We're putting together a magnetic crawler that drives over steel tanks, pipes and dryer rolls and records wall thickness by ultrasound, so that crews stop building scaffolds for it. Three inspection firms will take the first units this season. After that I expect about 60 a year. Their own technicians will open and repair these on site, so keep that easy. Setting it up by hand for each surface is fine.

It has to run on flat plate at any attitude, lengthwise along the outside of pipe from 168 mm diameter up, and both lengthwise and round the inside of bores from 500 mm, always taking readings. I want at least 800 N of magnetic hold on clean 10 mm plate. Straight up a wall it should pull 220 N, its own weight and the umbilical included, at 100 mm/s or better. It must get over 3 mm weld caps; slowly is fine. If the power is cut it stays where it is. Distance along a straight run should be logged to 1 mm. Expect rain, rust scale and couplant water everywhere, so IP67.

One person carries it, puts it on the wall and takes it off, so 5 kg at most, and expect somebody to haul on one handle with 250 N. Pipe racks leave us 130 mm of headroom, and it should stay within 300 x 300 mm in plan. Our fall line ends in a shackle with a 6 mm pin; allow for a jerk of 1,100 N. The control station is settled: it gives 24 V, 150 W at most, and pumped water at 2 bar. The thickness instrument has two channels, each with a send and a receive lead on BNC.

---

**Gripping a curve**

The pipe and the wall load pull the layout in different directions. The load wants wheels far apart. On a 168 mm pipe, though, the surface 81 mm to the side of the crown lies 62 mm below it (84 − √(84² − 81²)), so wheels on one straight axle never touch. Wheels canted at a fixed angle would suit one diameter only. Magnets under the chassis would always need a gap wider than a weld cap, and that gap would change with the curve. I put the magnets in the wheels and each wheel in its own pod, on a wing that folds about a lengthwise axis.

The fold axes lie 41 mm from the centre line and the wheels 81 mm. With the fold about halfway out, the body keeps its height over the steel to about a millimetre, so everything sprung under it stays in reach. A 168 mm pipe takes 38 degrees of fold down and a 500 mm bore 21 degrees up. I allow 45 each way, which also covers a 160 mm pipe and, with the probe head off, a 279 mm bore.

Free folds would adapt by themselves, but the magnets would slam the wings about whenever the crawler is lifted. So the user sets the wings to the wall's curve and clamps them. On the steel, 500 N a wheel would crush a finger, so this is done clear of it, by a scale: nicks every 5 degrees in the pod plates' rims, read level with the body's top. The manual lists the fold for each diameter. On the wall the screws are only eased. An M6 screw from the body's rear face draws a shoe onto a steel plate on the wing, and both faces of the plate grip: 2 × 9 kN × 0.15 × 16.5 mm is 45 N m. A 250 N pull on a handle, 78 mm out, gives 19.5 N m.

Each wheel is a 48 x 28 x 17 mm neodymium ring between two 52 mm mild steel discs. I estimate 500 N a wheel on bare 10 mm plate. Axle and hub are stainless and the case is aluminium, so that they don't short the magnet. A small magnetic caster makes the third point. The full load levers at it with 60 to 67 N (220 N × 46 mm, over 168 or 152 mm as it swivels). At the motors' peak, backing up a wall, the tail lifts with (2 × 10.6 N m + 220 N × 20 mm) / 152 mm = 168 N, against an estimated 200 N of hold on clean plate; that margin is thin and has to be tested. Rust would use it up, so the driver caps torque in reverse at 8 N m a wheel, or 3.1 A: 20.4 N m / 0.152 m = 134 N. It then can't back up a wall over a weld. Steering is by wheel speed.

**Torque at a weld**

With 37 N allowed for drag, the wheels must pull 257 N. The harder case is a weld cap, where the wheel pivots on the step and has to lever its own magnet off. At 3 mm that lever is 12.1 mm: 500 N × 12.1 mm plus 128 N × 23 mm makes 9.0 N m. That asks the rim for 346 N on 383 N of contact force, a friction of 0.9, beyond smooth wet steel. The pole discs need case-hardened teeth, at some cost in hold; their shape has to be tested. Teeth would mark a dryer roll, so each crawler comes with a second pair of pods with smooth discs.

The motor gives 38 mN m at 1.5 A. A 103:1 planetary head and a 20 to 28 tooth gear train make 144:1, and at 71% efficiency that is 3.9 N m a wheel, or 300 N from both. At 4.1 A, for two seconds, it is 10.6 N m. The planetary head then carries about 7.6 N m plus gear losses, against its short-time 8, which is the thinnest margin in the drive. Losses above 5% would use it up, so they have to be measured before release and the peak current cut to suit; a 3 mm cap needs 3.5 A.

A motor in line with the wheel would need 65.5 + 28 = 93.5 mm of width before any bearing or wall. I lay it across the pod, above and behind the wheel, and the pod is 71.5 mm wide, or 83.8 at the boss over the brake. The shafts are then 41.4 mm apart. Two gears alone would need one of 48 mm on the axle, which would reach almost to the wall, so an idler bridges the distance.

The three gears are hobbed from 16MnCr5 and case-hardened. The pinion gets its own outboard bearing, because the gearhead shouldn't carry the tooth load alone. One axle bearing locates the axle; the other slides in its bore, so that no stack of tolerances loads the balls. A power-off brake on the motor holds 0.04 N m × 144 / 26 mm = 222 N a wheel, before friction helps.

The motor's driver sits in the pod. In the central housing it would send some ten cores for phases, Hall sensors and brake over each fold; now four go, for supply and bus, on an M8 plug.

Rust scale clings to magnets. The wheel well is therefore narrowest at its two mouths, so that what gets in also gets out, and a brass scraper with a flushing window forms the lower one.

**Keeping the probes square**

Only the centre line stays on the crown of every pipe, so both probes stand on it, one behind the other. Sprung arms lift the head from −12 to +23 degrees; a yoke lets it pitch, and a pin lets it roll 15 degrees each way. The probe faces ride 0.5 mm above an acetal shoe's sole, in water fed to each probe. Ramps on the shoe, 5 mm high, take it over welds. Going round a 500 mm bore, the arms lift about 13 degrees.

Taking the crawler off sets the size of this linkage. Tipped by its handles, it uses the shoe as a fulcrum. I estimate up to 750 N there, still to be tested, and size the path for 800. That bends the 10 mm roll pin to about 305 MPa at its keeper groove, so the pin is hardened 420 stainless.

Wheel counts would log slip as distance. A separate rubber-tyred wheel, pressed down with 7 N under the body, gives 4,096 counts over 88 mm, or about 47 a millimetre.

**Making and opening it**

At 60 a year, with users waiting, I avoid anything that needs a mould or a die. Body, wings, pods and handles are milled from 6061-T6 and anodised; round parts are turned; pod plates and probe cap are laser-cut. Milling asks for rounded pocket corners and for bearing bores in line. The two pods differ only in the side on which a dowel sits, and are tapped and reamed on both, so one spare with a dowel on each side fits either wing. Motors, bearings, seals, connectors and probes are bought.

The wheels are closed in a non-magnetic jig, then go into their cases with axle, seals and bearings. The pod's lead passes the roof before the gearmotor blocks the way. Gears, driver board and covers follow. The pinion's bearing goes on after the idler, which it overlaps, and slides in the cover, so a technician can draw the cover off by hand. A pod leaves the crawler with its M8 plug and two M4 screws; on the left, a cable tie that carries the hose is cut first. Coaxial leads and hose run outside in arches, with slack for the head to hang at its stops.

**Against the brief**

- 168 mm pipe, lengthwise: the fold is met, with 38 of 45 degrees. The rims touch there only at their inner edges and stand off by 0.6 mm at the outer ones, so the hold is less than on plate and has to be tested. The probes stand square on the crown over about 0.5 mm of water; signal to be tested. Going round the outside of a pipe, the pods touch below about 680 mm diameter.
- 500 mm bore, both ways: met by the ranges of travel. Driving round it, the beams stand 2 to 3 degrees off square over about 1 mm of water; signal to be tested.
- 800 N hold: 1,000 N estimated with smooth rims, over four times the full load, which covers flat plate at any attitude; the teeth may cost 200 N of it at most; to be tested.
- 220 N at 100 mm/s: the drive gives 300 N at 132 mm/s. The steel rims need a friction of about 0.27 on a wet wall, or 0.35 (257 N / 733 N) if the teeth cost 200 N of hold; to be tested first.
- 3 mm weld caps: missed on grip with smooth rims; the torque is 9.0 of 10.6 N m, at 15 mm/s or less; to be tested. A 5 mm lap would take 10.4. Backing up a wall, caps are missed even with teeth, because the driver stops at 8 and they take about 10 (580 N × 12.1 mm + 128 N × 23 mm). That stays open: either the tail gets a stronger magnet, so that the cap on torque can go up, or the buyer tells us that turning round first will do. Backing over one on level plate takes 549 N × 12.1 mm + 18.5 N × 23 mm = 7.1 N m, with 49 N a wheel from the tail's pull; to be tested.
- Staying put without power: the brakes hold 444 N; the same question of grip applies.
- Distance to 1 mm: resolution met, accuracy to be tested. The wheel scrubs in turns, so the count is zeroed after each.
- 5 kg: about 4.54 kg estimated, without the boots; open until the first one is weighed.
- Size: 113 mm high, or 122 with the wings fully up, and 257 mm long, or about 270 over the hoses. It is 258 mm wide flat and 271 at the widest fold. Met.
- 250 N on a handle: met at the clamp, and at the handle's M4 screw, which without the heel screw's help would bear 250 N × 43 mm / 7 mm = 1.5 kN, of about 4 kN at yield in A2-70. Putting it on and taking it off single-handed: to be tested.
- Fall line: the 7 mm eye takes the pin, at about 18 MPa beside the hole under 1,100 N. Met for a pull in the eye's plane. On a run across a wall the line pulls sideways and bends the eye's root; that has to be worked out with the shackle's length, and the root widened if it falls short.
- 150 W: two pods at 3 A draw 144 W; the rest is under 2 W. Met if the drivers keep to that limit within 2%, so their current readings have to be calibrated.
- BNC and water: four adapters and a water coupling at the rear. Met. The water isn't recovered.
- IP67: drives and electronics are sealed, to be tested; the housing has a leak-test port. The coaxial plugs lie outside and have no seals: missed there. Each needs a greased rubber boot, but the plugs' nuts stand only 0.5 mm off the probe cap and the connector plate, so a seat for the boots has to be worked out.
- Repair on site: met for changing a pod; opening a wheel needs the jig, so each firm gets one with its first crawler.
- First units this season: no tooling to wait for, but delivery of the reinforced gearmotor is still open.

The clamped wings suit one curve at a time, so a change of surface means stopping to set them again.

Not yet in the model below:
- needed before release: rim teeth, boots

design.py (build123d, millimetres) builds the pieces and their assembly, and ends with product, the parts list, where each made piece names the folder of its shop programs. Its other words: bodies: what moves as one, the first standing still; joins: how the copies of a body hold; joints: a tree, each at 0 in the pose drawn; stops: copies that meet at the end of a range; couples: gears, screws, belts and cables; rolls: how it runs on the floor; springs: their two ends; cables: drawn only; order: each copy with the way it comes from, and how far; show: about six seconds of the product at work; along: threaded on before the wire is fixed; yearly: how many are made in a year; spec: the ratings, loads, sizes and flows of such a product; drives: what moves each axis; tools: tool points with their payload. Part 1 of 4:

FILE: design.py
"""Magnetic ultrasonic crawler: two wheel pods on folding wings, a tail caster and a gimballed probe head."""
from collections import namedtuple
from functools import cache
from math import acos, asin, atan2, cos, degrees, dist, pi, radians, sin, sqrt, tan

from build123d import *


# ---- Standard threads, screw heads and fits
PITCH = {2: 0.4, 2.5: 0.45, 3: 0.5, 4: 0.7, 5: 0.8, 6: 1.0, 8: 1.0, 16: 1.0}  # M8 and M16 are the connectors' fine threads
CLEAR = {2: 2.4, 2.5: 2.9, 3: 3.4, 4: 4.5, 5: 5.5}
CAP_HEAD = {2: 3.8, 2.5: 4.5, 3: 5.5, 4: 7.0, 5: 8.5, 6: 10.0}
SUNK_HEAD = 2.24  # ISO 10642, times the thread
POINT = 140  # the drills' point angle
REAM_STOCK, REAM_RUN = 0.2, 0.8
PRESS, SLIP, BEARING_PRESS = 0.02, 0.03, 0.01  # holes under and over a pin's size, and under a bearing's
LEAD_IN, SEAM = 0.4, 0.3
X, Y, Z = Vector(1, 0, 0), Vector(0, 1, 0), Vector(0, 0, 1)
SIDES = (-1, 1)  # left, right

# ---- Magnetic wheel and axle
WHEEL_D, WHEEL_HALF, POLE_T, GUARD_D = 52, 14, 5.4, 50  # the guard stays 0.5 clear of the crown of a 160 pipe
POLE_Y = WHEEL_HALF - POLE_T
MAGNET_D, MAGNET_BORE, MAGNET_T, GLUE_PLAY = 48, 28, 17, 0.3  # sintered rings come 0.1 either way
HUB_D, HUB_REGISTER, HUB_SCREW_R, HUB_DOWEL_R, HUB_DOWEL_D, HUB_DOWEL_L = MAGNET_BORE - GLUE_PLAY, 1.6, 10.5, 11, 3, 26
HUB_HALF = POLE_Y + HUB_REGISTER
AXLE_D, JOURNAL_D, COLLAR_D, HEX_AF, HEX_CORNER, HEX_END, GEAR_SCREW = 12, 10, 15, 10, 0.5, 27.5, 6
KEY_W, KEY_L, KEY_SUNK, KEYWAY_TO = 4, 20, 2.5, 7.8  # DIN 6885 key 4 x 4
RING_GROOVE_D, RING_GROOVE_W = 11.5, 1.1  # DIN 471 ring 12 x 1
# The flanged 6801 beside the gear is bonded in and locates the axle. The far 6800 slides in its bore, with its flange clear of the case.
FIXED_BEARING_D, FREE_BEARING_D, BEARING_W, BEARING_FLANGE, BEARING_AT, BEARING_FLOAT, BEARING_SLIDE = 21, 19, 5, 1, 18.5, 0.4, 0.01
SEAL_AT, SEAL_W = 15.2, 3  # lip seals

# ---- Drive pod: x = 0 on its rear face, y = 0 in the wheel's middle, z = 0 on the steel
POD_Y, POD_BOTTOM, POD_TOP, POD_FLAT, POD_NOSE, POD_SLOPE = 81, 9, 61, -37, -74, 30
POD_BROW, POD_CHEEK, POD_CHIN, POD_JAW = -68, 33, 18, -65
CASE_HALF, SPIGOT_H, SPIGOT_PLAY, POD_WALL = 20.5, 2, 0.1, 2.5
SPIGOT_Y = CASE_HALF + SPIGOT_H
COVER_T, COVER_STEP, COVER_STEP_X, COVER_BEVEL, COVER_ROOM, COVER_SEAT = 15.5, 3, -52, 2.5, 10.6, 3.5
FRAME_T, LID_T, LID_ROOM, LID_RIM, LID_SEAT, LID_BEVEL = 9.5, 5.5, 3.5, 1.2, 2, 3
CORD, SEAL_GROOVE_W, SEAL_GROOVE_H = 1, 1.3, 0.8  # O-ring grooves round the spigots
SCALLOP_R, SCREW_LAND_R, ROOM_R = 3, 4.3, 2.5
COVER_SCREWS = {(-3, 58): (0, 90), (-36.2, 58): (90, 120), (-60, 44.3): (120,), (-47, 12): (270,), (-3, 12): (270, 360)}  # place: ways its scallop opens
AXLE = (-59, WHEEL_D / 2)
# The well is narrowest at its two mouths, the lip above and the scraper below, so that what gets in passes through
WELL_HALF, WELL_CORNER, WELL_OVERRUN, WELL_FACETS = 15, 5.5, 1.5, {20: 27, 75: 26.5}  # each flat's angle: its distance from the axle
SCRAPER_GAP, SCRAPER_REAR, SCRAPER_T, SCRAPER_BEVEL, SCRAPER_WINDOW, SCRAPER_SCREWS = 0.4, -15, 2.5, 2, (-33, -26), (-19.5, 9)
MOTOR, MOTOR_WALL, PILOT_D, MOTOR_SCREW_R, SHAFT_D, MOTOR_PLAY = (-20, 40), 3, 14, 10.5, 8, 0.3
GEARHEAD_D, GEARHEAD_L, MOTOR_D, MOTOR_L, BRAKE_D, BRAKE_L = 26, 36, 32, 16.5, 22, 13
MOTOR_Y = MOTOR_WALL - SPIGOT_Y + GEARHEAD_L
BRAKE_WALL, BRAKE_BEVEL = 1.4, 1  # the lid's boss over the brake
# An open 688 takes the pinion's side load off the gearhead. Nothing is pressed onto the gearhead's shaft: pinion and inner ring slide on
# and are bonded. The outer ring slides in the cover, clear of its floor, so that the cover draws off.
TIP_BEARING_D, TIP_BEARING_W, SHAFT_PLAY = 16, 4, 0.02
WIRE_WAY, WIRE_WAY_W, WIRE_WAY_END = (-32.6, 50.5), 6.4, 1
ELBOW, ELBOW_W, ELBOW_T, ELBOW_PITCH, ELBOW_H, HUMP_W, HUMP_R, LEAD_D, LEAD_Z = (-25, 4.5), 20, 2.5, 15, 9.5, 9.5, 4, 4.5, 5
ELBOW_BEVEL = 0.6
ELBOW_BORE, ELBOW_SEAL_D, PLUG_WAY_D, PLUG_WAY_H = 6, 15, 11, 12  # the lead's plug passes the roof before the motor goes in
MODULE, PINION_Z, IDLER_Z, AXLE_GEAR_Z, GEAR_W, GEAR_Y, BACKLASH = 0.8, 20, 31, 28, 6, 24, 0.06
GEAR_HUB_D, GEAR_HUB_H, PINION_HUB_D, PINION_KEY_W, PINION_KEY_TO = 14.4, 0.5, 10, 2, 5
TIP_BEARING_Y = GEAR_Y + GEAR_W + GEAR_HUB_H  # the inner ring stops on the pinion's hub
IDLER_PIN_D, IDLER_PIN_L, IDLER_PIN_Y, IDLER_BOSS_D, IDLER_FLOAT = 8, 18, 16.8, 14, 0.2
NEEDLE_D, NEEDLE_W, IDLER_HUB_D = 12, 8, 16  # drawn-cup needle bearing HK0808
IDLER_HUB_H = (NEEDLE_W - GEAR_W) / 2
BOARD_Y, BOARD_T, BOARD_BOSS_D, BOARD_SCREWS = 28, 1.6, 4.6, ((-8, 20), (-40.5, 17.2), (-50.5, 44.2))
BOARD_GAP, BOARD_STEP = 1.5, (-37.5, 23.3)  # it keeps off the frame and passes round the motor
DRIVER_PLUGS = {"supply": (-43.7, 37.4), "motor": (-49.5, 26), "dump": (-34, 16.8), "hall": (-26.5, 16.8), "brake": (-18, 16.8)}
# Pico-Lock 1.5 and 2.0, four poles: the way the mouth faces, width, back and mouth from the middle, and the plug's length
SidePlug = namedtuple("SidePlug", "way width back mouth length")
SIDE_PLUGS, SIDE_PLUG_H, SIDE_PLUG_OUT = {"supply": SidePlug(Z, 9.8, 2.8, 3.3, 6), "motor": SidePlug(X, 12, 3.4, 4.2, 7.5)}, 2, 1.5
DUMP, DUMP_L, DUMP_W, DUMP_T, DUMP_HOLE = (-19, 18), 15, 10, 3.2, 3  # the braking resistor, TO-220
MOUNT_Y, MOUNT_PITCH, MOUNT_DOWEL = 14, 18.5, 11  # tapped on both sides, so that a pod fits either wing

# ---- Wing, pod plate and hinge: y and z from the fold axis, y outboard. The wings fold 39 down on a 160 pipe and 43 up in a 279 bore.
# The wings are laid to the wall's curve and then clamped. A screw from the body's rear face draws a shoe onto each plate; the shoe's tongue
# passes the plate's arc slot into the body, so that both faces grip: 2 x 9 kN x 0.15 at R16.5 hold 45 N m, against 19.5 from a hand's pull.
# The earth screws are bonding points for the user's static lead; at 24 V the crawler needs no earth.
FOLD_Y, FOLD_Z, FOLD_RANGE, PIN_D, BUSH_D, BUSH_L, BUSH_FLANGE = 41, 35, (-45, 45), 8, 10, 10, 1
PLATE_T, PLATE_R, PLATE_OUT, PLATE_CORNER, PLATE_SCREWS, EARTH_Y = 4, 24, 31, 5, (12.5, 24.5), 9
SCALE = {5: 0.8, 15: 1.4}  # nicks in the plate's rim, degrees apart: diameter; the one level with the body's top shows the fold
CLAMP_R, CLAMP_D, CLAMP_L, CLAMP_HOLE_D, CLAMP_WASHER_T, CLAMP_HOLES_MEET = 16.5, 6, 80, 6.4, 1.6, 55.5
CLAMP_HEAD, CLAMP_HEAD_T, TONGUE_W, TONGUE_L, TONGUE_H, TONGUE_PLAY, TONGUE_SEAT = (15, 16), 5, 8, 11, 7, 0.05, 3.5
EAR_T, EAR_Y, EAR_HALF = 6, 31, 12  # the body's ears back the plates and the screws' washers
WING_REAR, WING_T, WING_INNER, WING_TIP, LUG_FRONT, FORK, FORK_FLARE = 76, 14, 14, 54.5, 10.5, (20, 68), 1
NOTCH_Y, STEP_Y, STEP_H, LEDGE_Y = 7.5, 19, 3, 11
POCKET_X, POCKET_Y, POCKET_H, TRIANGLE_X, TRIANGLE_R, TRIANGLE_H = (22, 66), (18.5, 39.5), 3, (33.5, 53.5), 12, 2
# One leg of the umbilical's bridle is shackled to each post, which stands clear of the handle by the shackle's cheek.
POST, POST_L, POST_T, POST_H, POST_CORNER, POST_BEVEL = (14, 31.5), 9, 6, 10, 2.2, 1
POST_SUNK, POST_PLAY, POST_EYE_D, POST_EYE_H = 7, 0.05, 5.5, 5.5  # the eye takes shackle DIN 82101 size 0.1: pin 5, jaw 7, 15 across
BLOCK_L, BLOCK_T, BLOCK_HALF, BARREL_R, BLOCK_SCREWS = 45.7, 5, 17, 8, (32, 25)
BLOCK_DOWEL_L, BLOCK_DOWEL_IN = 8, 5  # between the screws
BLOCK_X = sum(FORK) / 2

# ---- Handle: y across the loop, z through it
HANDLE_TILT, HANDLE_SEAT, SEAT_Y = 45, (47.5, 2), 19.5
HANDLE_T, HANDLE_R, HANDLE_ENDS, HANDLE_FRONT, HANDLE_BEVEL = 22, 32, (21, 101), 2.5, 5
GRIP_R, GRIP_ENDS, GRIP_BEVEL = 15.5, (23, 98), 3.5
HANDLE_HOLE_D, HANDLE_HOLE_DEPTH = 10.2, 22
HANDLE_HOLES = [12.5 + 19 * i for i in range(6)]
HANDLE_SCREW = HANDLE_HOLES[1]
HEEL_Y, HEEL_T, HEEL_BORE = 25, 8, 9.5  # a second screw draws the handle's heel onto the wing's rear face

# ---- Body and tail caster
BODY_X, BODY_HALF, BODY_Z = (PLATE_T, 75), 29, (18, 52)
BAY_X, BAY_HALF, BAY_ROOF, BAY_CORNER = (13.5, 71.5), 20.5, 43, 4.2
SWIVEL_X, TAIL_R, TAIL_Z, SWIVEL_L, PIVOT_FLOAT = 101, 13, (34, 47), 10, 0.2
TAIL_SEAT = TAIL_Z[0] + SWIVEL_L - 2 * BUSH_FLANGE - PIVOT_FLOAT
FALL_LINE, EYE_D, EYE_R, EYE_T = (84.5, 55), 7, 8, 7  # the fall line's eye takes a shackle with a 6 pin and a jaw of 8 or more (DIN 82101)
TRAIL, CASTER_D, CASTER_HALF, CASTER_POLE_T = 8, 26, 10, 4.9
CASTER_MAGNET_D, CASTER_MAGNET_BORE, CASTER_MAGNET_T = 23, 11, 10
CASTER_HUB_D = CASTER_MAGNET_BORE - GLUE_PLAY
FORK_IN, FORK_LEG, FORK_CROWN, FORK_HEEL, FORK_R = 11.2, 5, (27, 33), (7.5, 27), 5.5

# ---- Round housing: y and z from its axis
HOUSING_Z, HOUSING_X, HOUSING_R, FLANGE_R, CONE_X, BORE_R, HOUSING_HALF, HOUSING_FOOT = 76, (21, 70), 30, 37, (55, 66), 19, 22.5, 24
WATER_Z, WATER_MEET, BARB_Z, BARB_ANGLE, BARB_REACH, NOTCH_FLOOR, NOTCH_RUN = 24.5, 63.5, 23.5, 55, 14, 18.5, 11
TEST_PORT, TEST_SCALLOP_D = (31, -14.2), 8  # the housing is leak-tested through it
HOUSING_SCREWS = [(x, s * 14) for x in (30, 60) for s in SIDES]
GROMMET_X, GROMMET_D, GROMMET_TAIL_D, ROOF_HOLE_D = 34, 8, 5, 9.5  # both holes pass the encoder lead's plug, and the tail guards the lead
CAP_T, BOSS_R, BOSS_X, CAP_ROOM_R, CAP_ROOM_X = 3, 18, 6, 13, 14
CAP_SCREWS = [(s * y, z) for y, z in ((9.5, 22.5), (18, -16)) for s in SIDES]
SOCKET_AT, SOCKET_ANGLE, VENT_X, VENT_ANGLE, VENT_SEAT = (8.5, 10.5), 21, 13.5, 30, 17
PLUG_L, PLUG_PLAY, GROOVE_AT, GROOVE_W, GROOVE_H = 6, 0.04, 2, 2, 1.15  # spigots with O-rings 35.5 x 1.5
REAR_T, BNC_R, BNC_ANGLES, PORT_DEPTH = 5, 31, (0, 29), 6.2
REAR_SCREWS = [(s * 18, t * 16) for t in SIDES for s in SIDES]
HUB_BOARD_D, STANDOFF_Z, STANDOFF_L = 36, 14, 12
VH_PITCH, VH_BODY, VH_LATCH, VH_BASE, VH_POST, VH_MATED = 3.96, (-4.8, 3.7), 2, 3.2, 10.9, 16.5  # the supply plug, JST VH
VH_POSTS, VH_TAIL, VH_HOLE_D = [(0, 0), (0, -VH_PITCH)], 3.7, 1.7
HUB_PLUGS = {"supply": (-6.5, -6), "signals": (5.5, -10.3), "left pod": (-6.4, 7.9), "right pod": (6.4, 7.9), "encoder": (5.5, -4.3)}  # z, y

# ---- Probe suspension and head
# Round a 457 bore the arms lift 15. When the crawler is tipped off by its handles, they go to their stop and the shoe is the fulcrum:
# it takes up to 750 N, and shoe, block, roll pin, yoke, arms and mount are sized for 800.
LIFT, GIMBAL, ROLL_Z, LIFT_RANGE, PITCH_RANGE, ROLL_RANGE = (-30, 24), (-88, 12.5), 16, (-12, 23), (-20, 30), (-15, 15)
LIFT_PIN_L, LIFT_STOP, PITCH_D, PITCH_BUSH_D, PITCH_FLANGE = 55, (-13, 25), 6, 7, 0.5
STOP_D, PITCH_STOP_R, PITCH_STOP_ANGLE = 4, 9.5, 40
NOSE_HALF, NOSE_NECK, NECK_X, NOSE_FRONT, NOSE_Z, NOSE_R, NOSE_SCREW, NOSE_SCREW_X = 20.8, 16, -7, -17, (10, 52), 7, (12, 46), -9.5
FOOT_X, NOSE_DOWEL, NOSE_DOWEL_D = 13.5, (8.7, 10), 5  # the mount's foot hooks under the body on two dowels
ARM_Y, ARM_T, ARM_TOP, ARM_R, ARM_HUB_R, ARM_BROW = 21.9, 5, 35, 6.5, 8.5, (-84, 20)
ARM_KNEE, ARM_KNEE_R = (-64, 20.5), 5  # the rear probe's plug swings down over the knee
BRIDGE_X, BRIDGE_EAR, BRIDGE_HUMP, BRIDGE_SCREWS, BRIDGE_SEAT_R = (-41, -29.5), 2.5, 8, (-38.3, -33), 3
BRIDGE_RECESS = 2  # it holds the spring's end coil only, so that the spring can bend as the arms lift
SPRING_Z, SPRING_X, SPRING_D, SPRING_WIRE, SPRING_SEAT_D = 44.5, (-34, -1.5), 11, 1.3, 12.5  # 10 to 20 N on the wall over the whole lift
HEAD_X, HEAD_HALF, HEAD_Z, HEAD_CORNER, HEAD_CAP_T = (-124, -58), 15.5, (8, 31), 2.5, 2
ROLL_D, ROLL_L, ROLL_BUSH_D, ROLL_BUSH_L, ROLL_FLANGE_D, ROLL_DEPTH, ROLL_FLOAT = 10, 34.5, 12, 6, 15, 19, 0.1
KEEPER_X, KEEPER_L, DOG_D, DOG_L, DOG_PLAY = -66, 12, 2.5, 2.25, 0.15  # a set screw's dog keeps the block on the pin
ROLL_GROOVE_D, ROLL_GROOVE_W = 8, 3
YOKE_HALF, YOKE_LEG, YOKE_FRONT, YOKE_BAR_X, YOKE_HUB, YOKE_Z, YOKE_CORNER, YOKE_BEVEL = 21.3, 3.5, -93, -49, 10, (7.5, 26.5), 2.5, 0.8
YOKE_X, TRUNNION_END = (HEAD_X[1] + BUSH_FLANGE + ROLL_FLOAT, -42), ARM_Y + ARM_T + PIVOT_FLOAT
YOKE_LEG_TOP = ROLL_Z + (YOKE_HALF - YOKE_LEG - HEAD_HALF / cos(radians(ROLL_RANGE[1]))) / tan(radians(ROLL_RANGE[1]))  # the legs stop the roll
PROBES, PROBE_TURN, PROBE_PITCH, SOCKET_H = ((-104, 0), (-83, 0)), 33, 24, 7  # both beams lie on the centre line, square to a pipe's crown
PROBE_L, PROBE_W, PROBE_Z, TIP_D, FILM_H = 32, 10, (23, 30), 9.5, 0.5  # the faces ride on a film of water
PAD_L, PAD_T = 18, 1.5  # foam, squeezed to 1 between probe and cap
HEAD_CAP_SCREWS, SHOE_SCREWS = ((-108, 8), (-72, -7)), ((-94, 8.5), (-75, -8.5))
SHOE_X, SOLE_X, SHOE_HALF, SHOE_RAMP, SHOE_BEVEL, SHOE_SEAT = (-124, -60.5), (-112.5, -72), 12, 25, 1.5, 4.5  # ramps 5 high at both ends ride welds and laps
INLETS, INLET_Z = ((-115, 9.3), (-100, -9.3)), 26  # one for each probe
WATER_WAY, JACKET_D = 2.5, 14
PLUG_TURNS = (-22, -75, 57, 115)

# Driving round a 279 bore, which is done without the probe head, the tyre hangs clear and the motors' Hall counts give the distance
ODO_HINGE, ODO_RANGE, ODO_D, ODO_X, ODO_CORD, ODO_HALF = (21.5, 24), (-42, 20), 28, 55, 3, 20  # round a 457 bore the arm drops 33
ODO = (ODO_X, ODO_D / 2)
ODO_PIN_D, ODO_PIN_L, ODO_BUSH_D, ODO_BUSH_L, ODO_STOP_D, ODO_STOP_R, ODO_STOP_ANGLE, ODO_SLOT_H = 6, 55, 8, 10, 5, 13, 15, 5.5
ODO_HUB_R, ODO_HEAD_R, ODO_HEAD_Y, ODO_BEARING_D, ODO_BEARING_W, ODO_SHAFT_D = 5.2, 10, 4, 13, 5, 6
ODO_WALL_Y, ODO_BOARD_Y, ODO_BOARD_D, ODO_BOARD_T, ODO_PADS, ODO_NOTCH = (14.5, 15.3), 16.6, 15.6, 1, 4, 2.4
COIL_WIRE, COIL_R, COIL_TURNS, COIL_PITCH, COIL_Y, COIL_LEG = 1.6, 6.4, 8, 2.2, 1.2, 14  # the torsion spring on the arm's hub: 7 N at the tyre
HOOK_AT, HOOK_R, HOOK_L, HOOK_HOLE_D = 17, 2.8, 10, 2.5


# ---------------------------------------------------------------- drawing aids
def polar(radius, angle, centre=(0, 0)):
    return centre[0] + radius * cos(radians(angle)), centre[1] + radius * sin(radians(angle))


def bearing_to(a, b):
    return degrees(atan2(b[1] - a[1], b[0] - a[0]))


def at_x(x):
    """Sketches in y, z; they extrude toward +x."""
    return Plane.YZ.offset(x)


def at_y(y):
    """Sketches in x, z; they extrude toward -y."""
    return Plane.XZ.offset(-y)


def at_z(z):
    return Plane.XY.offset(z)


def on_y(y, spots):
    return [(x, y, z) for x, z in spots]


def facing(at, way):
    """A place whose z axis points along way."""
    return Location(Plane(at, z_dir=way))


def oblong(xs, ys, corner=0):
    with BuildSketch() as s:
        with Locations((sum(xs) / 2, sum(ys) / 2)):
            size = abs(xs[1] - xs[0]), abs(ys[1] - ys[0])
            RectangleRounded(*size, corner) if corner else Rectangle(*size)
    return s.sketch


def discs(spots, d):
    with BuildSketch() as s:
        with Locations(*spots):
            Circle(d / 2)
    return s.sketch


def outline(points):
    """A polygon that faces up whichever way its points run."""
    turn = sum(a[0] * b[1] - b[0] * a[1] for a, b in zip(points, [*points[1:], points[0]]))
    with BuildSketch() as s:
        Polygon(*(points if turn > 0 else points[::-1]), align=None)
    return s.sketch


def link(a, ra, b, rb):
    """Two circles and the tangents between them."""
    way, spread = bearing_to(a, b), degrees(acos((ra - rb) / dist(a, b)))
    with BuildSketch() as s:
        with BuildLine():
            for side in SIDES:
                Line(polar(ra, way + side * spread, a), polar(rb, way + side * spread, b))
            ThreePointArc(polar(ra, way + spread, a), polar(ra, way + 180, a), polar(ra, way - spread, a))
            ThreePointArc(polar(rb, way - spread, b), polar(rb, way, b), polar(rb, way + spread, b))
        make_face()
    return s.sketch


def belt(*rounds):
    """The outline drawn anticlockwise round circles, each a centre and a radius."""
    ways = [bearing_to(a, b) - degrees(acos((ra - rb) / dist(a, b))) for (a, ra), (b, rb) in zip(rounds, [*rounds[1:], rounds[0]])]
    with BuildSketch() as s:
        with BuildLine():
            for k, (centre, r) in enumerate(rounds):
                before, radius = rounds[k - 1]
                Line(polar(radius, ways[k - 1], before), polar(r, ways[k - 1], centre))
                CenterArc(centre, r, ways[k - 1], (ways[k] - ways[k - 1]) % 360)
        make_face()
    return s.sketch


def nearest(builder, spot):
    return builder.vertices().sort_by_distance((*spot, 0))[0]


def stop_slot(centre, radius, angle, turns, pin):
    """The arc slot that lets a stop pin, which stands at that angle, swing through the two turns."""
    play = 0.2
    middle, half = angle + sum(turns) / 2, abs(turns[1] - turns[0]) / 2 - degrees(play / radius)
    with BuildSketch() as s:
        SlotArc(Edge.make_three_point_arc(*(polar(radius, middle + a, centre) for a in (-half, 0, half))), pin + 2 * play)
    return s.sketch


def tube_profile(bore, outside, length, edge=SEAM, start=0):
    """Radius and height round the section of a ring with broken edges."""
    a, b, end = bore / 2, outside / 2, start + length
    inside = [(a + edge, end), (a, end - edge), (a, start + edge), (a + edge, start)] if bore else [(0, end), (0, start)]
    return [(b - edge, start), (b, start + edge), (b, end - edge), (b - edge, end), *inside]


def section(profile):
    """A half section in radius and z, ready to revolve about z."""
    return Plane.XZ * outline(profile)


def section_x(profile):
    """The same about x."""
    return outline([(x, r) for r, x in profile])


Drilling = namedtuple("Drilling", "kind d depth at along through sink")
DRILLED = []  # every hole as it is drawn, for the drilling programs


def pilot(kind, d):
    """The drill that goes before a tap or reamer, and how much deeper it goes in a blind hole."""
    return (round(d - PITCH[d], 2), 2 * PITCH[d]) if kind == "tap" else (round(d - REAM_STOCK, 1), REAM_RUN) if kind in ("ream", "flat ream") else (d, 0)


def holes(kind, d, depth, spots, along, through=False, sink=0):
    """Cuts holes into the part in hand. kind: drill, flat (flat-bottomed), tap, ream, flat ream or bore; sink: the diameter of a 90 degree mouth."""
    core, run = pilot(kind, d)
    mouth = [(sink / 2, 0), (d / 2, (d - sink) / 2)] if sink else [(d / 2, 0)]
    floor = [(0, -depth)]
    if not through:
        tip = 0 if kind in ("flat", "flat ream", "bore") else core / 2 / tan(radians(POINT / 2))
        floor = ([(core / 2, -depth), (core / 2, -depth - run)] if run else []) + [(0, -depth - run - tip)]
    cutter = Solid.revolve(section([(0, 0), *mouth, (d / 2, -depth), *floor]).face(), 360, Axis.Z)
    add([cutter.moved(facing(at, -along)) for at in spots], mode=Mode.SUBTRACT)
    DRILLED.extend(Drilling(kind, d, depth, Vector(at), along, through, sink) for at in spots)


def lead_in(d, spots, along):
    """Chamfers the mouth of a bore that is already there."""
    holes("mouth", d, 1, spots, along, True, d + 2 * LEAD_IN)


def screw_holes(size, depth, spots, along, sunk=False):
    holes("drill", CLEAR[size], depth, spots, along, True, SUNK_HEAD * size if sunk else 0)


def gear_outline(teeth):
    """Involute teeth of 20 degrees, one of them on +x."""
    pitch_r = MODULE * teeth / 2
    base, tip, root = pitch_r * cos(radians(20)), pitch_r + MODULE, pitch_r - 1.25 * MODULE
    roll = lambda r: tan(acos(base / r)) - acos(base / r)
    half = lambda r: degrees((pi * MODULE / 2 - BACKLASH) / (2 * pitch_r) + roll(pitch_r) - roll(max(r, base)))
    radii = [root, (root + pitch_r) / 2, pitch_r, (pitch_r + tip) / 2, tip]
    edges = []
    for k in range(teeth):
        a, step = 360 * k / teeth, 360 / teeth
        edges += [Edge.make_spline([Vector(polar(r, a + s * half(r))) for r in radii]) for s in SIDES]
        edges.append(Edge.make_three_point_arc(*(polar(tip, a + s * half(tip)) for s in (-1, 0, 1))))
        edges.append(Edge.make_three_point_arc(*(polar(root, a + b) for b in (half(root), step / 2, step - half(root)))))
    face = Face(Wire(edges))
    return face if face.normal_at().Z > 0 else -face


def meshed(centre, teeth, turn, other, other_teeth):
    """The turn at which the other gear's gap meets this gear's tooth."""
    way = bearing_to(centre, other)
    return way + 180 - 180 / other_teeth - (turn - way) * teeth / other_teeth


TO_IDLER, IDLER_TO_AXLE, MOTOR_TO_AXLE = MODULE * (PINION_Z + IDLER_Z) / 2, MODULE * (IDLER_Z + AXLE_GEAR_Z) / 2, dist(MOTOR, AXLE)
IDLER = polar(TO_IDLER, bearing_to(MOTOR, AXLE) + degrees(acos((TO_IDLER**2 + MOTOR_TO_AXLE**2 - IDLER_TO_AXLE**2) / (2 * TO_IDLER * MOTOR_TO_AXLE))), MOTOR)
IDLER_TURN = meshed(AXLE, AXLE_GEAR_Z, 0, IDLER, IDLER_Z)
PINION_TURN = meshed(IDLER, IDLER_Z, IDLER_TURN, MOTOR, PINION_Z)
MOTOR_SCREWS = [polar(MOTOR_SCREW_R, 45 + 90 * k, MOTOR) for k in range(4)]
HUB_SCREWS = [polar(HUB_SCREW_R, 60 + 120 * k) for k in range(3)]
JACKING_HOLES = [polar(HUB_DOWEL_R, 30 + 120 * k) for k in range(3)]
SCRAPER_SPOTS = [(SCRAPER_SCREWS[0], s * SCRAPER_SCREWS[1]) for s in SIDES]
SCRAPER_TIP = AXLE[0] + sqrt((WHEEL_D / 2 + SCRAPER_GAP) ** 2 - (AXLE[1] - POD_BOTTOM - SCRAPER_T + SCRAPER_BEVEL) ** 2)
ELBOW_SCREWS = [(s * ELBOW_PITCH / 2, t * ELBOW_PITCH / 2) for s in SIDES for t in SIDES]
PLATE_POD_Y = POD_Y - MOUNT_Y - FOLD_Y
IDLER_BOSS_Y = GEAR_Y - IDLER_HUB_H - IDLER_FLOAT / 2


# ---------------------------------------------------------------- drive pod
@cache
def pod_outline(more=0):
    """more: so much higher, lower and longer behind the same nose."""
    run = 1 / tan(radians(POD_SLOPE))
    top, bottom, brow = POD_TOP + more, POD_BOTTOM - more, POD_TOP - (POD_FLAT - POD_BROW) / run
    return outline([(more, bottom), (more, top), (POD_FLAT + more * run, top), (POD_BROW, brow), (POD_NOSE, POD_CHEEK), (POD_NOSE, POD_CHIN), (POD_JAW + more, bottom)])


def bevelled_nose(face, size):
    """What a chamfer round the nose leaves of a cover whose outer face lies at y = face."""
    with BuildPart() as p:
        extrude(at_y(0) * pod_outline(size + 1), abs(face), both=True)
        chamfer(p.edges().group_by(Axis.Y)[-(face > 0)], size)
    return p.part


@cache
def pod_room(grow=0.0):
    """The room inside the covers, which passes inside their screws; grown, it gives spigots and O-ring grooves."""
    with BuildSketch() as s:
        add(pod_outline())
        offset(amount=-POD_WALL - ROOM_R, kind=Kind.INTERSECTION)
        with Locations(*COVER_SCREWS):
            Circle(SCREW_LAND_R + ROOM_R, mode=Mode.SUBTRACT)
        offset(amount=ROOM_R + grow)
    return s.sketch


def seal_groove():
    return pod_room(SEAL_GROOVE_W - SPIGOT_PLAY) - pod_room(-SPIGOT_PLAY)


@cache
def scallops():
    """The notches in which the cover screws' heads lie."""
    with BuildSketch() as s:
        for spot, ways in COVER_SCREWS.items():
            for way in ways:
                add(link(spot, SCALLOP_R, polar(8, way, spot), SCALLOP_R))
            if len(ways) > 1:
                add(outline([spot, *(polar(10, way, spot) for way in ways)]))
    return s.sketch


def well_plane(facet):
    """The floor of one of the wheel well's two flats; its x runs toward the other flat."""
    inward, along = polar(1, facet), polar(1, facet + (90 if facet == min(WELL_FACETS) else -90))
    x, z = polar(WELL_FACETS[facet], facet, AXLE)
    return Plane((x, 0, z), x_dir=(along[0], 0, along[1]), z_dir=(-inward[0], 0, -inward[1]))


def well_outline(facet):
    other = sum(WELL_FACETS) - facet
    between = radians(abs(other - facet))
    valley = (WELL_FACETS[other] - WELL_FACETS[facet] * cos(between)) / sin(between)
    return oblong((-WHEEL_D, valley + WELL_OVERRUN), (-WELL_HALF, WELL_HALF), WELL_CORNER)


def scraper_outline(front, play=0.0):
    return oblong((front, SCRAPER_REAR - play), (play - WELL_HALF, WELL_HALF - play), 3.2)


def cover_face():
    return pod_outline() & oblong((COVER_STEP_X, 0), (0, POD_TOP))


def make_pod_case():
    with BuildPart() as p:
        extrude(at_y(0) * pod_outline(), CASE_HALF, both=True)
        chamfer(p.edges().filter_by(Axis.Y, reverse=True), SEAM)
        extrude(at_y(0) * pod_room(-SPIGOT_PLAY), SPIGOT_Y, both=True)
        chamfer([edge for end in (0, -1) for edge in p.edges().group_by(Axis.Y)[end]], SEAM)
        extrude(at_y(0) * discs([IDLER], IDLER_BOSS_D), IDLER_BOSS_Y)
        extrude(at_y(BOARD_Y) * discs(BOARD_SCREWS, BOARD_BOSS_D), BOARD_Y)
        for facet in WELL_FACETS:
            extrude(well_plane(facet) * well_outline(facet), 70, mode=Mode.SUBTRACT)
        extrude(at_z(POD_BOTTOM) * scraper_outline(SCRAPER_TIP), SCRAPER_T, mode=Mode.SUBTRACT)
        for y in (SEAL_GROOVE_H - CASE_HALF, CASE_HALF):
            extrude(at_y(y) * seal_groove(), SEAL_GROOVE_H, mode=Mode.SUBTRACT)
        extrude(at_y(SPIGOT_Y) * discs([MOTOR], GEARHEAD_D + MOTOR_PLAY), 2 * SPIGOT_Y - MOTOR_WALL, mode=Mode.SUBTRACT)
        extrude(at_y(SPIGOT_Y) * discs([MOTOR], MOTOR_D + MOTOR_PLAY), SPIGOT_Y - MOTOR_Y + MOTOR_PLAY, mode=Mode.SUBTRACT)
        lead_in(GEARHEAD_D + MOTOR_PLAY, on_y(MOTOR_Y - MOTOR_PLAY, [MOTOR]), -Y)
        extrude(at_y(SPIGOT_Y) * link(MOTOR, WIRE_WAY_W / 2, WIRE_WAY, WIRE_WAY_W / 2), SPIGOT_Y - WIRE_WAY_END, mode=Mode.SUBTRACT)
        holes("bore", FREE_BEARING_D + BEARING_SLIDE, 2 * SPIGOT_Y, on_y(-SPIGOT_Y, [AXLE]), Y, True)
        holes("bore", FIXED_BEARING_D + SLIP, SPIGOT_Y - WELL_HALF, on_y(-SPIGOT_Y, [AXLE]), Y, True, FIXED_BEARING_D + 2 * SEAM)
        lead_in(FREE_BEARING_D + BEARING_SLIDE, on_y(SPIGOT_Y, [AXLE]), -Y)
        holes("bore", PILOT_D, MOTOR_WALL, on_y(-SPIGOT_Y, [MOTOR]), Y, True)
        holes("flat ream", IDLER_PIN_D - PRESS, IDLER_BOSS_Y - IDLER_PIN_Y, on_y(-IDLER_BOSS_Y, [IDLER]), Y)
        screw_holes(2.5, MOTOR_WALL, on_y(-SPIGOT_Y, MOTOR_SCREWS), Y, sunk=True)
        for s in SIDES:
            for spot in COVER_SCREWS:
                holes("tap", 2.5, CASE_HALF - WELL_HALF, on_y(s * CASE_HALF, [spot]), -s * Y, through=dist(spot, AXLE) < WHEEL_D / 2)
            holes("tap", 4, 7.1, [(0, s * MOUNT_Y, FOLD_Z + t * MOUNT_PITCH) for t in SIDES], -X)
            holes("ream", 4 - PRESS, 6, [(0, s * MOUNT_Y, FOLD_Z - MOUNT_DOWEL)], -X)
        holes("tap", 2, 5.1, on_y(BOARD_Y, BOARD_SCREWS), -Y)
        holes("tap", 2.5, 4.2, [(ELBOW[0] + x, ELBOW[1] + y, POD_TOP) for x, y in ELBOW_SCREWS], -Z)
        holes("flat", PLUG_WAY_D, PLUG_WAY_H, [(*ELBOW, POD_TOP)], -Z)
        holes("tap", 3, 5.6, on_y(SPIGOT_Y, [DUMP]), -Y)
        holes("tap", 2.5, 6.3, [(x, y, POD_BOTTOM + SCRAPER_T) for x, y in SCRAPER_SPOTS], Z)
    return p.part


def make_scraper():
    """Its bevelled edge peels scale and spatter off the wheel; the window lets the well be flushed."""
    with BuildPart() as p:
        extrude(scraper_outline(AXLE[0], 0.2), SCRAPER_T)
        split(bisect_by=at_x(SCRAPER_TIP))
        chamfer(p.edges().group_by(Axis.X)[0].sort_by(Axis.Z)[-1], SCRAPER_BEVEL)
        extrude(oblong(SCRAPER_WINDOW, (-SCRAPER_SCREWS[1], SCRAPER_SCREWS[1]), 3.2), SCRAPER_T, mode=Mode.SUBTRACT)
        screw_holes(2.5, SCRAPER_T, [(x, y, 0) for x, y in SCRAPER_SPOTS], Z, sunk=True)
    return p.part


def make_gear_cover():
    """y = 0 on the face that meets the case."""
    pin_end, seat = IDLER_PIN_Y + IDLER_PIN_L + IDLER_FLOAT - CASE_HALF, TIP_BEARING_Y + TIP_BEARING_W + BEARING_FLOAT - CASE_HALF
    with BuildPart() as p:
        extrude(at_y(0) * cover_face(), COVER_T)
        chamfer(p.edges().group_by(Axis.Y)[0], COVER_BEVEL)
        extrude(at_y(0) * pod_outline(), COVER_T - COVER_STEP)
        add(bevelled_nose(-COVER_T, COVER_STEP + COVER_BEVEL), mode=Mode.INTERSECT)
        chamfer(p.edges().group_by(Axis.Y)[-1], SEAM)
        extrude(at_y(0) * pod_room(), COVER_ROOM, mode=Mode.SUBTRACT)
        extrude(at_y(-COVER_SEAT) * scallops(), COVER_T, mode=Mode.SUBTRACT)
        screw_holes(2.5, COVER_SEAT, on_y(0, COVER_SCREWS), -Y)
        holes("bore", IDLER_PIN_D + SLIP, pin_end - COVER_ROOM, on_y(-COVER_ROOM, [IDLER]), -Y, sink=IDLER_PIN_D + 2 * SEAM)
        holes("bore", TIP_BEARING_D + BEARING_SLIDE, seat - COVER_ROOM, on_y(-COVER_ROOM, [MOTOR]), -Y, sink=TIP_BEARING_D + 2 * LEAD_IN)
    return p.part


def make_board_frame():
    """y = 0 on the face that meets the case."""
    with BuildPart() as p:
        extrude(at_y(FRAME_T) * pod_outline(), FRAME_T)
        chamfer(p.edges().filter_by(Axis.Y, reverse=True), SEAM)
        extrude(at_y(FRAME_T) * pod_room(), FRAME_T, mode=Mode.SUBTRACT)
        screw_holes(2.5, FRAME_T, on_y(0, COVER_SCREWS), Y)
    return p.part


BRAKE_ROOM_D, BRAKE_ROOM = BRAKE_D + 2 * MOTOR_PLAY, MOTOR_Y + MOTOR_L + BRAKE_L + 0.4 - CASE_HALF - FRAME_T


def brake_boss():
    return discs([MOTOR], BRAKE_ROOM_D + 2 * BRAKE_WALL)


def make_pod_lid():
    """y = 0 on the face that meets the frame."""
    with BuildPart() as p:
        extrude(at_y(LID_T) * pod_outline(), LID_T)
        chamfer(p.edges().filter_by(Axis.Y, reverse=True), SEAM)
        add(bevelled_nose(LID_T, LID_BEVEL), mode=Mode.INTERSECT)
        extrude(at_y(BRAKE_ROOM + BRAKE_WALL) * brake_boss(), BRAKE_ROOM)
        chamfer(p.edges().group_by(Axis.Y)[-1], BRAKE_BEVEL)
        extrude(at_y(0) * pod_room(-SPIGOT_PLAY), SPIGOT_H)
        chamfer(p.edges().group_by(Axis.Y)[0], SEAM)
        extrude(at_y(SEAL_GROOVE_H) * seal_groove(), SEAL_GROOVE_H, mode=Mode.SUBTRACT)
        extrude(at_y(BRAKE_ROOM) * discs([MOTOR], BRAKE_ROOM_D), BRAKE_ROOM, mode=Mode.SUBTRACT)
        extrude(at_y(LID_ROOM) * pod_room(-LID_RIM / 2 - 0.4), LID_ROOM + SPIGOT_H, mode=Mode.SUBTRACT)
        extrude(at_y(LID_T) * scallops(), LID_T - LID_SEAT, mode=Mode.SUBTRACT)
        screw_holes(2.5, LID_SEAT, on_y(0, COVER_SCREWS), Y)
    return p.part


def hump_outline():
    return link((-ELBOW_W, 0), HUMP_W / 2, (0, 0), HUMP_W / 2)


def flange_outline(front):
    return oblong((front, ELBOW_W / 2), (-ELBOW_W / 2, ELBOW_W / 2), (ELBOW_W - ELBOW_PITCH) / 2)


def make_cable_elbow():
    half = ELBOW_W / 2
    with BuildPart() as p:
        extrude(flange_outline(-ELBOW_W), ELBOW_T)
        chamfer(p.edges().group_by(Axis.Z)[-1], ELBOW_BEVEL)
        extrude(hump_outline(), ELBOW_H)
        fillet(p.edges().group_by(Axis.Z)[-1], HUMP_R)
        extrude(flange_outline(-half), ELBOW_H, mode=Mode.INTERSECT)
        extrude(discs([(0, 0)], ELBOW_SEAL_D), GROOVE_H, mode=Mode.SUBTRACT)  # seat of the O-ring 12 x 1.5
        holes("drill", ELBOW_BORE, LEAD_Z, [(0, 0, GROOVE_H)], Z)
        holes("drill", ELBOW_BORE, half - 1, [(-half, 0, LEAD_Z)], X)
        screw_holes(2.5, ELBOW_T, [(x, y, ELBOW_T) for x, y in ELBOW_SCREWS], -Z)
    return p.part


def make_driver_board():
    with BuildPart() as p:
        with BuildSketch(Plane.XY.rotated((180, 0, 0))):
            add(pod_room(-BOARD_GAP))
            add(oblong((BOARD_STEP[0], POD_TOP), (BOARD_STEP[1], 2 * POD_TOP), 4), mode=Mode.SUBTRACT)
            add(discs(BOARD_SCREWS, 2.2), mode=Mode.SUBTRACT)
        extrude(amount=-BOARD_T)
    return p.part


# ---------------------------------------------------------------- wheel and gears, all about z
def keyway(width, to):
    return oblong((0, to), (-width / 2, width / 2))


def hexagon(across):
    return [polar(across / sqrt(3), 60 * k) for k in range(6)]


def drive_hexagon(across, corner):
    with BuildSketch() as s:
        RegularPolygon(across / 2, 6, major_radius=False)
        fillet(s.vertices(), corner)
    return s.sketch


def gear_socket():
    return drive_hexagon(HEX_AF + 0.06, HEX_CORNER)


FREE_AT = BEARING_AT + BEARING_FLOAT
HEX_START, JOURNAL_END = (at + BEARING_W - 0.1 for at in (BEARING_AT, FREE_AT))
AXLE_PROFILE = [
    (0, -JOURNAL_END), (JOURNAL_D / 2 - LEAD_IN, -JOURNAL_END), (JOURNAL_D / 2, LEAD_IN - JOURNAL_END), (JOURNAL_D / 2, -FREE_AT),
    (AXLE_D / 2 - SEAM, -FREE_AT), (AXLE_D / 2, SEAM - FREE_AT), (AXLE_D / 2, WHEEL_HALF), (COLLAR_D / 2, WHEEL_HALF),
    (COLLAR_D / 2, BEARING_AT - LEAD_IN), (COLLAR_D / 2 - LEAD_IN, BEARING_AT), (AXLE_D / 2, BEARING_AT), (AXLE_D / 2, HEX_END), (0, HEX_END)]
KEYED_BORE = AXLE_D + 0.04
REGISTER_R = (HUB_D + 0.04) / 2
POLE_PROFILE = [
    *tube_profile(AXLE_D + 0.2, WHEEL_D, POLE_T, LEAD_IN)[:6], (AXLE_D / 2 + 0.1, HUB_REGISTER), (REGISTER_R, HUB_REGISTER), (REGISTER_R, SEAM), (REGISTER_R + SEAM, 0)]
HUB_PROFILE = tube_profile(KEYED_BORE, HUB_D, 2 * HUB_HALF, LEAD_IN)
GUARD_PROFILE = tube_profile(MAGNET_D + GLUE_PLAY, GUARD_D, MAGNET_T, 0.2)
POLE_KEYWAY = KEY_W + 1, KEYWAY_TO + 0.3  # only to let the key by
PINION_PROFILE = [
    (PINION_HUB_D / 2, -GEAR_HUB_H), (PINION_HUB_D / 2, 0), *tube_profile(0, MODULE * (PINION_Z + 2), GEAR_W, 0.2)[:4], (PINION_HUB_D / 2, GEAR_W),
    (PINION_HUB_D / 2, GEAR_W + GEAR_HUB_H), *tube_profile(SHAFT_D, PINION_HUB_D, GEAR_W + 2 * GEAR_HUB_H, start=-GEAR_HUB_H)[4:]]
IDLER_R = MODULE * (IDLER_Z + 2) / 2
IDLER_PROFILE = [
    (IDLER_HUB_D / 2, -IDLER_HUB_H), (IDLER_HUB_D / 2, 0), (IDLER_R, 0), (IDLER_R, GEAR_W), (IDLER_HUB_D / 2, GEAR_W), (IDLER_HUB_D / 2, GEAR_W + IDLER_HUB_H),
    *tube_profile(NEEDLE_D - BEARING_PRESS, IDLER_HUB_D, NEEDLE_W, start=-IDLER_HUB_H)[4:]]
GEAR_SINK = SUNK_HEAD * GEAR_SCREW / 2
AXLE_GEAR_PROFILE = [
    (HEX_AF / 2, -GEAR_HUB_H), (GEAR_HUB_D / 2, -GEAR_HUB_H), (GEAR_HUB_D / 2, 0), (MODULE * (AXLE_GEAR_Z + 2) / 2, 0),
    (MODULE * (AXLE_GEAR_Z + 2) / 2, GEAR_W), (GEAR_SINK, GEAR_W), (HEX_AF / 2, GEAR_W - GEAR_SINK + HEX_AF / 2)]


def key_outline():
    return link((0, (KEY_W - KEY_L) / 2), KEY_W / 2, (0, (KEY_L - KEY_W) / 2), KEY_W / 2)


def make_axle():
    with BuildPart() as p:
        revolve(section(AXLE_PROFILE), Axis.Z)
        revolve(section([(r, -WHEEL_HALF - z) for r, z in ((RING_GROOVE_D / 2, 0), (AXLE_D, 0), (AXLE_D, RING_GROOVE_W), (RING_GROOVE_D / 2, RING_GROOVE_W))]), Axis.Z, mode=Mode.SUBTRACT)
        extrude(at_z(HEX_START) * (discs([(0, 0)], COLLAR_D) - drive_hexagon(HEX_AF, HEX_CORNER + 0.2)), HEX_END - HEX_START, mode=Mode.SUBTRACT)
        extrude(at_x(AXLE_D / 2 - KEY_SUNK) * key_outline(), KEY_W, mode=Mode.SUBTRACT)
        holes("tap", GEAR_SCREW, 11.2, [(0, 0, HEX_END)], -Z, sink=8.8)
        holes("tap", 4, 8, [(0, 0, -JOURNAL_END)], Z)
    return p.part


def make_pole_disc():
    """The hub centres it and a dowel clocks it. Three jacking screws let it down on the magnet, and lift it off again."""
    with BuildPart() as p:
        revolve(section(POLE_PROFILE), Axis.Z)
        extrude(keyway(*POLE_KEYWAY), POLE_T, mode=Mode.SUBTRACT)
        screw_holes(3, POLE_T - HUB_REGISTER, [(x, y, POLE_T) for x, y in HUB_SCREWS], -Z, sunk=True)
        holes("drill", HUB_DOWEL_D + 0.1, POLE_T - HUB_REGISTER, [(HUB_DOWEL_R, 0, POLE_T)], -Z, True)
        holes("tap", 3, POLE_T - HUB_REGISTER, [(x, y, POLE_T) for x, y in JACKING_HOLES], -Z, True)
    return p.part


def make_wheel_hub():
    with BuildPart() as p:
        revolve(section(HUB_PROFILE), Axis.Z)
        extrude(keyway(KEY_W + 0.02, KEYWAY_TO), 2 * HUB_HALF, mode=Mode.SUBTRACT)
        holes("tap", 3, 2 * HUB_HALF, [(x, y, 2 * HUB_HALF) for x, y in HUB_SCREWS], -Z, True)
        holes("ream", HUB_DOWEL_D - PRESS, 2 * HUB_HALF, [(HUB_DOWEL_R, 0, 2 * HUB_HALF)], -Z, True)
    return p.part


def make_guard_ring():
    with BuildPart() as p:
        revolve(section(GUARD_PROFILE), Axis.Z)
    return p.part


def make_pinion():
    """Alike on both faces: one hub stops on the shaft's shoulder, and the other sets the bearing's inner ring."""
    with BuildPart() as p:
        revolve(section(PINION_PROFILE), Axis.Z)
        extrude(gear_outline(PINION_Z), GEAR_W + GEAR_HUB_H, both=True, mode=Mode.INTERSECT)
        extrude(keyway(PINION_KEY_W + 0.02, PINION_KEY_TO), GEAR_W + GEAR_HUB_H, both=True, mode=Mode.SUBTRACT)
    return p.part


def make_idler():
    with BuildPart() as p:
        revolve(section(IDLER_PROFILE), Axis.Z)
        extrude(gear_outline(IDLER_Z), NEEDLE_W, both=True, mode=Mode.INTERSECT)
    return p.part


def make_axle_gear():
    with BuildPart() as p:
        revolve(section(AXLE_GEAR_PROFILE), Axis.Z)
        extrude(gear_outline(AXLE_GEAR_Z), GEAR_W, both=True, mode=Mode.INTERSECT)
        extrude(gear_socket(), GEAR_W, both=True, mode=Mode.SUBTRACT)
    return p.part

# ---------------------------------------------------------------- wings and handles
GRIP_WAY = Vector(0, *polar(1, HANDLE_TILT))


def post_outline(centre=(0, 0), play=0.0):
    x, y = centre
    return oblong((x - POST_L / 2 - play, x + POST_L / 2 + play), (y - POST_T / 2 - play, y + POST_T / 2 + play), POST_CORNER + play)


def make_right_wing():
    half, (seat_y, seat_z) = WING_T / 2, HANDLE_SEAT
    on_seat = lambda y: seat_z - (y - seat_y) / tan(radians(HANDLE_TILT))
    middle = sum(POCKET_Y) / 2
    with BuildPart() as p:
        with BuildSketch(at_x(PLATE_T)):
            Circle(half)
            Polygon((0, -half), (WING_TIP, -half), (WING_TIP, on_seat(WING_TIP)), (seat_y - (half - seat_z) * tan(radians(HANDLE_TILT)), half), (0, half), align=None)
        extrude(amount=WING_REAR - PLATE_T)
        extrude(oblong(FORK, (-WING_T, LEDGE_Y), 3.5), WING_T, both=True, mode=Mode.SUBTRACT)
        extrude(at_z(half - STEP_H) * oblong(FORK, (-WING_T, WING_INNER), 3.5), STEP_H, mode=Mode.SUBTRACT)
        flare = [(FORK[0] - FORK_FLARE, -half), (FORK[1] + FORK_FLARE, -half), (FORK[1], 2 * FORK_FLARE - half), (FORK[0], 2 * FORK_FLARE - half)]
        extrude(outline(flare), WING_T, both=True, mode=Mode.SUBTRACT)
        extrude(oblong((-WING_T, LUG_FRONT), (-WING_T, NOTCH_Y), 3.5), WING_T, both=True, mode=Mode.SUBTRACT)
        extrude(at_z(half - STEP_H) * oblong((-WING_T, LUG_FRONT), (-WING_T, STEP_Y), 3.5), STEP_H, mode=Mode.SUBTRACT)
        extrude(at_z(half - POCKET_H) * oblong(POCKET_X, POCKET_Y, 3.5), POCKET_H, mode=Mode.SUBTRACT)
        with BuildSketch(at_z(half - POCKET_H)) as triangles:
            for x, s in zip(TRIANGLE_X, SIDES):
                with Locations((x, middle - s * TRIANGLE_R / 6)):
                    RegularPolygon(TRIANGLE_R, 3, rotation=s * 90)
            fillet(triangles.vertices(), 2.2)
        extrude(amount=-TRIANGLE_H, mode=Mode.SUBTRACT)
        extrude(at_z(half) * post_outline(POST, POST_PLAY), -POST_SUNK, mode=Mode.SUBTRACT)
        holes("ream", PIN_D, WING_REAR - LUG_FRONT, [(WING_REAR, 0, 0)], -X, True, PIN_D + 2 * LEAD_IN)
        holes("tap", 5, 11.5, [(PLATE_T, y, 0) for y in PLATE_SCREWS], X)
        screw_holes(4, WING_T - POST_SUNK, [(*POST, -half)], Z, sunk=True)
        holes("tap", 4, 15, [(HANDLE_SCREW, *HANDLE_SEAT)], -GRIP_WAY, True)
        holes("tap", 5, 9.5, [(WING_REAR, *polar(SEAT_Y - HEEL_Y, HANDLE_TILT, HANDLE_SEAT))], -X)
    return p.part


def make_left_wing():
    first = len(DRILLED)
    with BuildPart() as p:
        add(mirror(make_right_wing(), Plane.XZ, mode=Mode.PRIVATE))
    flip = lambda v: Vector(v.X, -v.Y, v.Z)
    DRILLED[first:] = [h._replace(at=flip(h.at), along=flip(h.along)) for h in DRILLED[first:]]
    return p.part


def make_tether_post():
    """A closed eye, let into the wing and drawn down from below; z = 0 on the wing's top."""
    with BuildPart() as p:
        extrude(at_z(-POST_SUNK) * post_outline(), POST_SUNK + POST_H)
        chamfer(p.edges().group_by(Axis.Z)[-1], POST_BEVEL)
        chamfer(p.edges().group_by(Axis.Z)[0], SEAM)
        holes("drill", POST_EYE_D, POST_T, [(0, -POST_T / 2, POST_EYE_H)], Y, True)
        holes("tap", 4, 6.2, [(0, 0, -POST_SUNK)], Z)
    return p.part


TONGUE_RUN = (TONGUE_L - TONGUE_W) / 2


def tongue_outline(centre=(0, 0), play=0.0):
    x, y = centre
    return link((x, y - TONGUE_RUN), TONGUE_W / 2 + play, (x, y + TONGUE_RUN), TONGUE_W / 2 + play)


def make_clamp_shoe():
    """The clamp screw's nut, and the fold's stop; z = 0 on the face that grips the plate."""
    with BuildPart() as p:
        extrude(oblong(*((-size / 2, size / 2) for size in CLAMP_HEAD), 3), -CLAMP_HEAD_T)
        extrude(tongue_outline(), TONGUE_H)
        chamfer(p.edges().group_by(Axis.Z)[-1], SEAM)
        holes("tap", CLAMP_D, CLAMP_HEAD_T + TONGUE_H, [(0, 0, TONGUE_H)], -Z, True)
    return p.part


def pod_plate_outline():
    overhang = degrees(atan2(TONGUE_RUN, CLAMP_R))
    with BuildSketch() as s:
        Circle(PLATE_R)
        add(oblong((0, PLATE_OUT), (-PLATE_R, PLATE_R)))
        fillet(s.vertices().group_by(Axis.X)[-1], PLATE_CORNER)
        add(stop_slot((0, 0), CLAMP_R, 180, (FOLD_RANGE[0] - overhang, FOLD_RANGE[1] + overhang), TONGUE_W), mode=Mode.SUBTRACT)
        for step, d in SCALE.items():
            add(discs([polar(PLATE_R, angle) for angle in range(90, 271, step)], d), mode=Mode.SUBTRACT)
    return s.sketch


def make_pod_plate():
    """Alike above and below the fold axis, so that it serves both sides."""
    with BuildPart() as p:
        extrude(at_x(0) * pod_plate_outline(), PLATE_T)
        screw_holes(4, PLATE_T, [(0, 0, 0)], X, sunk=True)
        screw_holes(5, PLATE_T, [(0, y, 0) for y in PLATE_SCREWS], X, sunk=True)
        screw_holes(4, PLATE_T, [(0, PLATE_POD_Y, s * MOUNT_PITCH) for s in SIDES], X)
        holes("ream", 4 + SLIP, PLATE_T, [(0, PLATE_POD_Y, s * MOUNT_DOWEL) for s in SIDES], X, True)
        holes("tap", 3, PLATE_T, [(0, EARTH_Y, s * MOUNT_PITCH) for s in SIDES], X, True)
    return p.part


PIN_L = WING_REAR - PLATE_T
PIN_PROFILE = tube_profile(0, PIN_D - 0.05, PIN_L, 0.5)


def make_pivot_pin():
    with BuildPart() as p:
        revolve(section(PIN_PROFILE), Axis.Z)
        holes("tap", 4, 8.5, [(0, 0, 0)], Z)
        holes("tap", 4, 8.5, [(0, 0, PIN_L)], -Z)
    return p.part


def loop(ends, r):
    return link((ends[0], 0), r, (ends[1], 0), r)


def make_handle():
    half, tip = HANDLE_T / 2, HANDLE_ENDS[1] + HANDLE_R
    with BuildPart() as p:
        extrude(loop(HANDLE_ENDS, HANDLE_R), half, both=True)
        chamfer(p.edges().filter_by(Axis.Z, reverse=True), HANDLE_BEVEL)
        extrude(loop(GRIP_ENDS, GRIP_R), half, both=True, mode=Mode.SUBTRACT)
        chamfer([e for f in p.faces().filter_by(Plane.XY) for w in f.inner_wires() for e in w.edges()], GRIP_BEVEL)
        split(bisect_by=at_x(HANDLE_FRONT))
        extrude(oblong((0, WING_REAR), (-2 * HANDLE_R, -SEAT_Y)), half, both=True, mode=Mode.SUBTRACT)
        holes("flat", HANDLE_HOLE_D, HANDLE_HOLE_DEPTH, [(x, HANDLE_R, 0) for x in HANDLE_HOLES], -Y, sink=HANDLE_HOLE_D + 1)
        screw_holes(4, SEAT_Y - GRIP_R, [(HANDLE_SCREW, -GRIP_R, 0)], -Y, sunk=True)
        holes("flat", HEEL_BORE, tip - WING_REAR - HEEL_T, [(tip, -HEEL_Y, 0)], -X)
        holes("drill", 6, HEEL_T, [(WING_REAR + HEEL_T, -HEEL_Y, 0)], -X, True)
    return p.part


BLOCK_BACK = BODY_HALF - FOLD_Y
BLOCK_SCREW_SPOTS = [(s * BLOCK_SCREWS[0] / 2, t * BLOCK_SCREWS[1] / 2) for s in SIDES for t in SIDES]
BLOCK_DOWEL_SPOTS = [(0, s * BLOCK_SCREWS[1] / 2) for s in SIDES]


def make_hinge_block():
    with BuildPart() as p:
        with BuildSketch(at_x(0)):
            Circle(BARREL_R)
            add(oblong((BLOCK_BACK, 0), (-BARREL_R, BARREL_R)))
            add(oblong((BLOCK_BACK, BLOCK_BACK + BLOCK_T), (-BLOCK_HALF, BLOCK_HALF)))
        extrude(amount=BLOCK_L / 2, both=True)
        holes("ream", BUSH_D, BLOCK_L, [(BLOCK_L / 2, 0, 0)], -X, True, BUSH_D + 2 * LEAD_IN)
        lead_in(BUSH_D, [(-BLOCK_L / 2, 0, 0)], X)
        screw_holes(4, BLOCK_T, on_y(BLOCK_BACK, BLOCK_SCREW_SPOTS), Y)
        holes("flat ream", 4 + SLIP, BLOCK_DOWEL_L - BLOCK_DOWEL_IN + 0.2, on_y(BLOCK_BACK, BLOCK_DOWEL_SPOTS), Y)
    return p.part


# ---------------------------------------------------------------- body and caster
ODO_STOP = polar(ODO_STOP_R, ODO_STOP_ANGLE, ODO_HINGE)
CLAMPS = [(s * (FOLD_Y - CLAMP_R), FOLD_Z) for s in SIDES]
NOSE_DOWELS = [(NOSE_DOWEL[0], s * NOSE_DOWEL[1], BODY_Z[0]) for s in SIDES]


def tongue_seats():
    return [tongue_outline(spot, TONGUE_PLAY) for spot in CLAMPS]
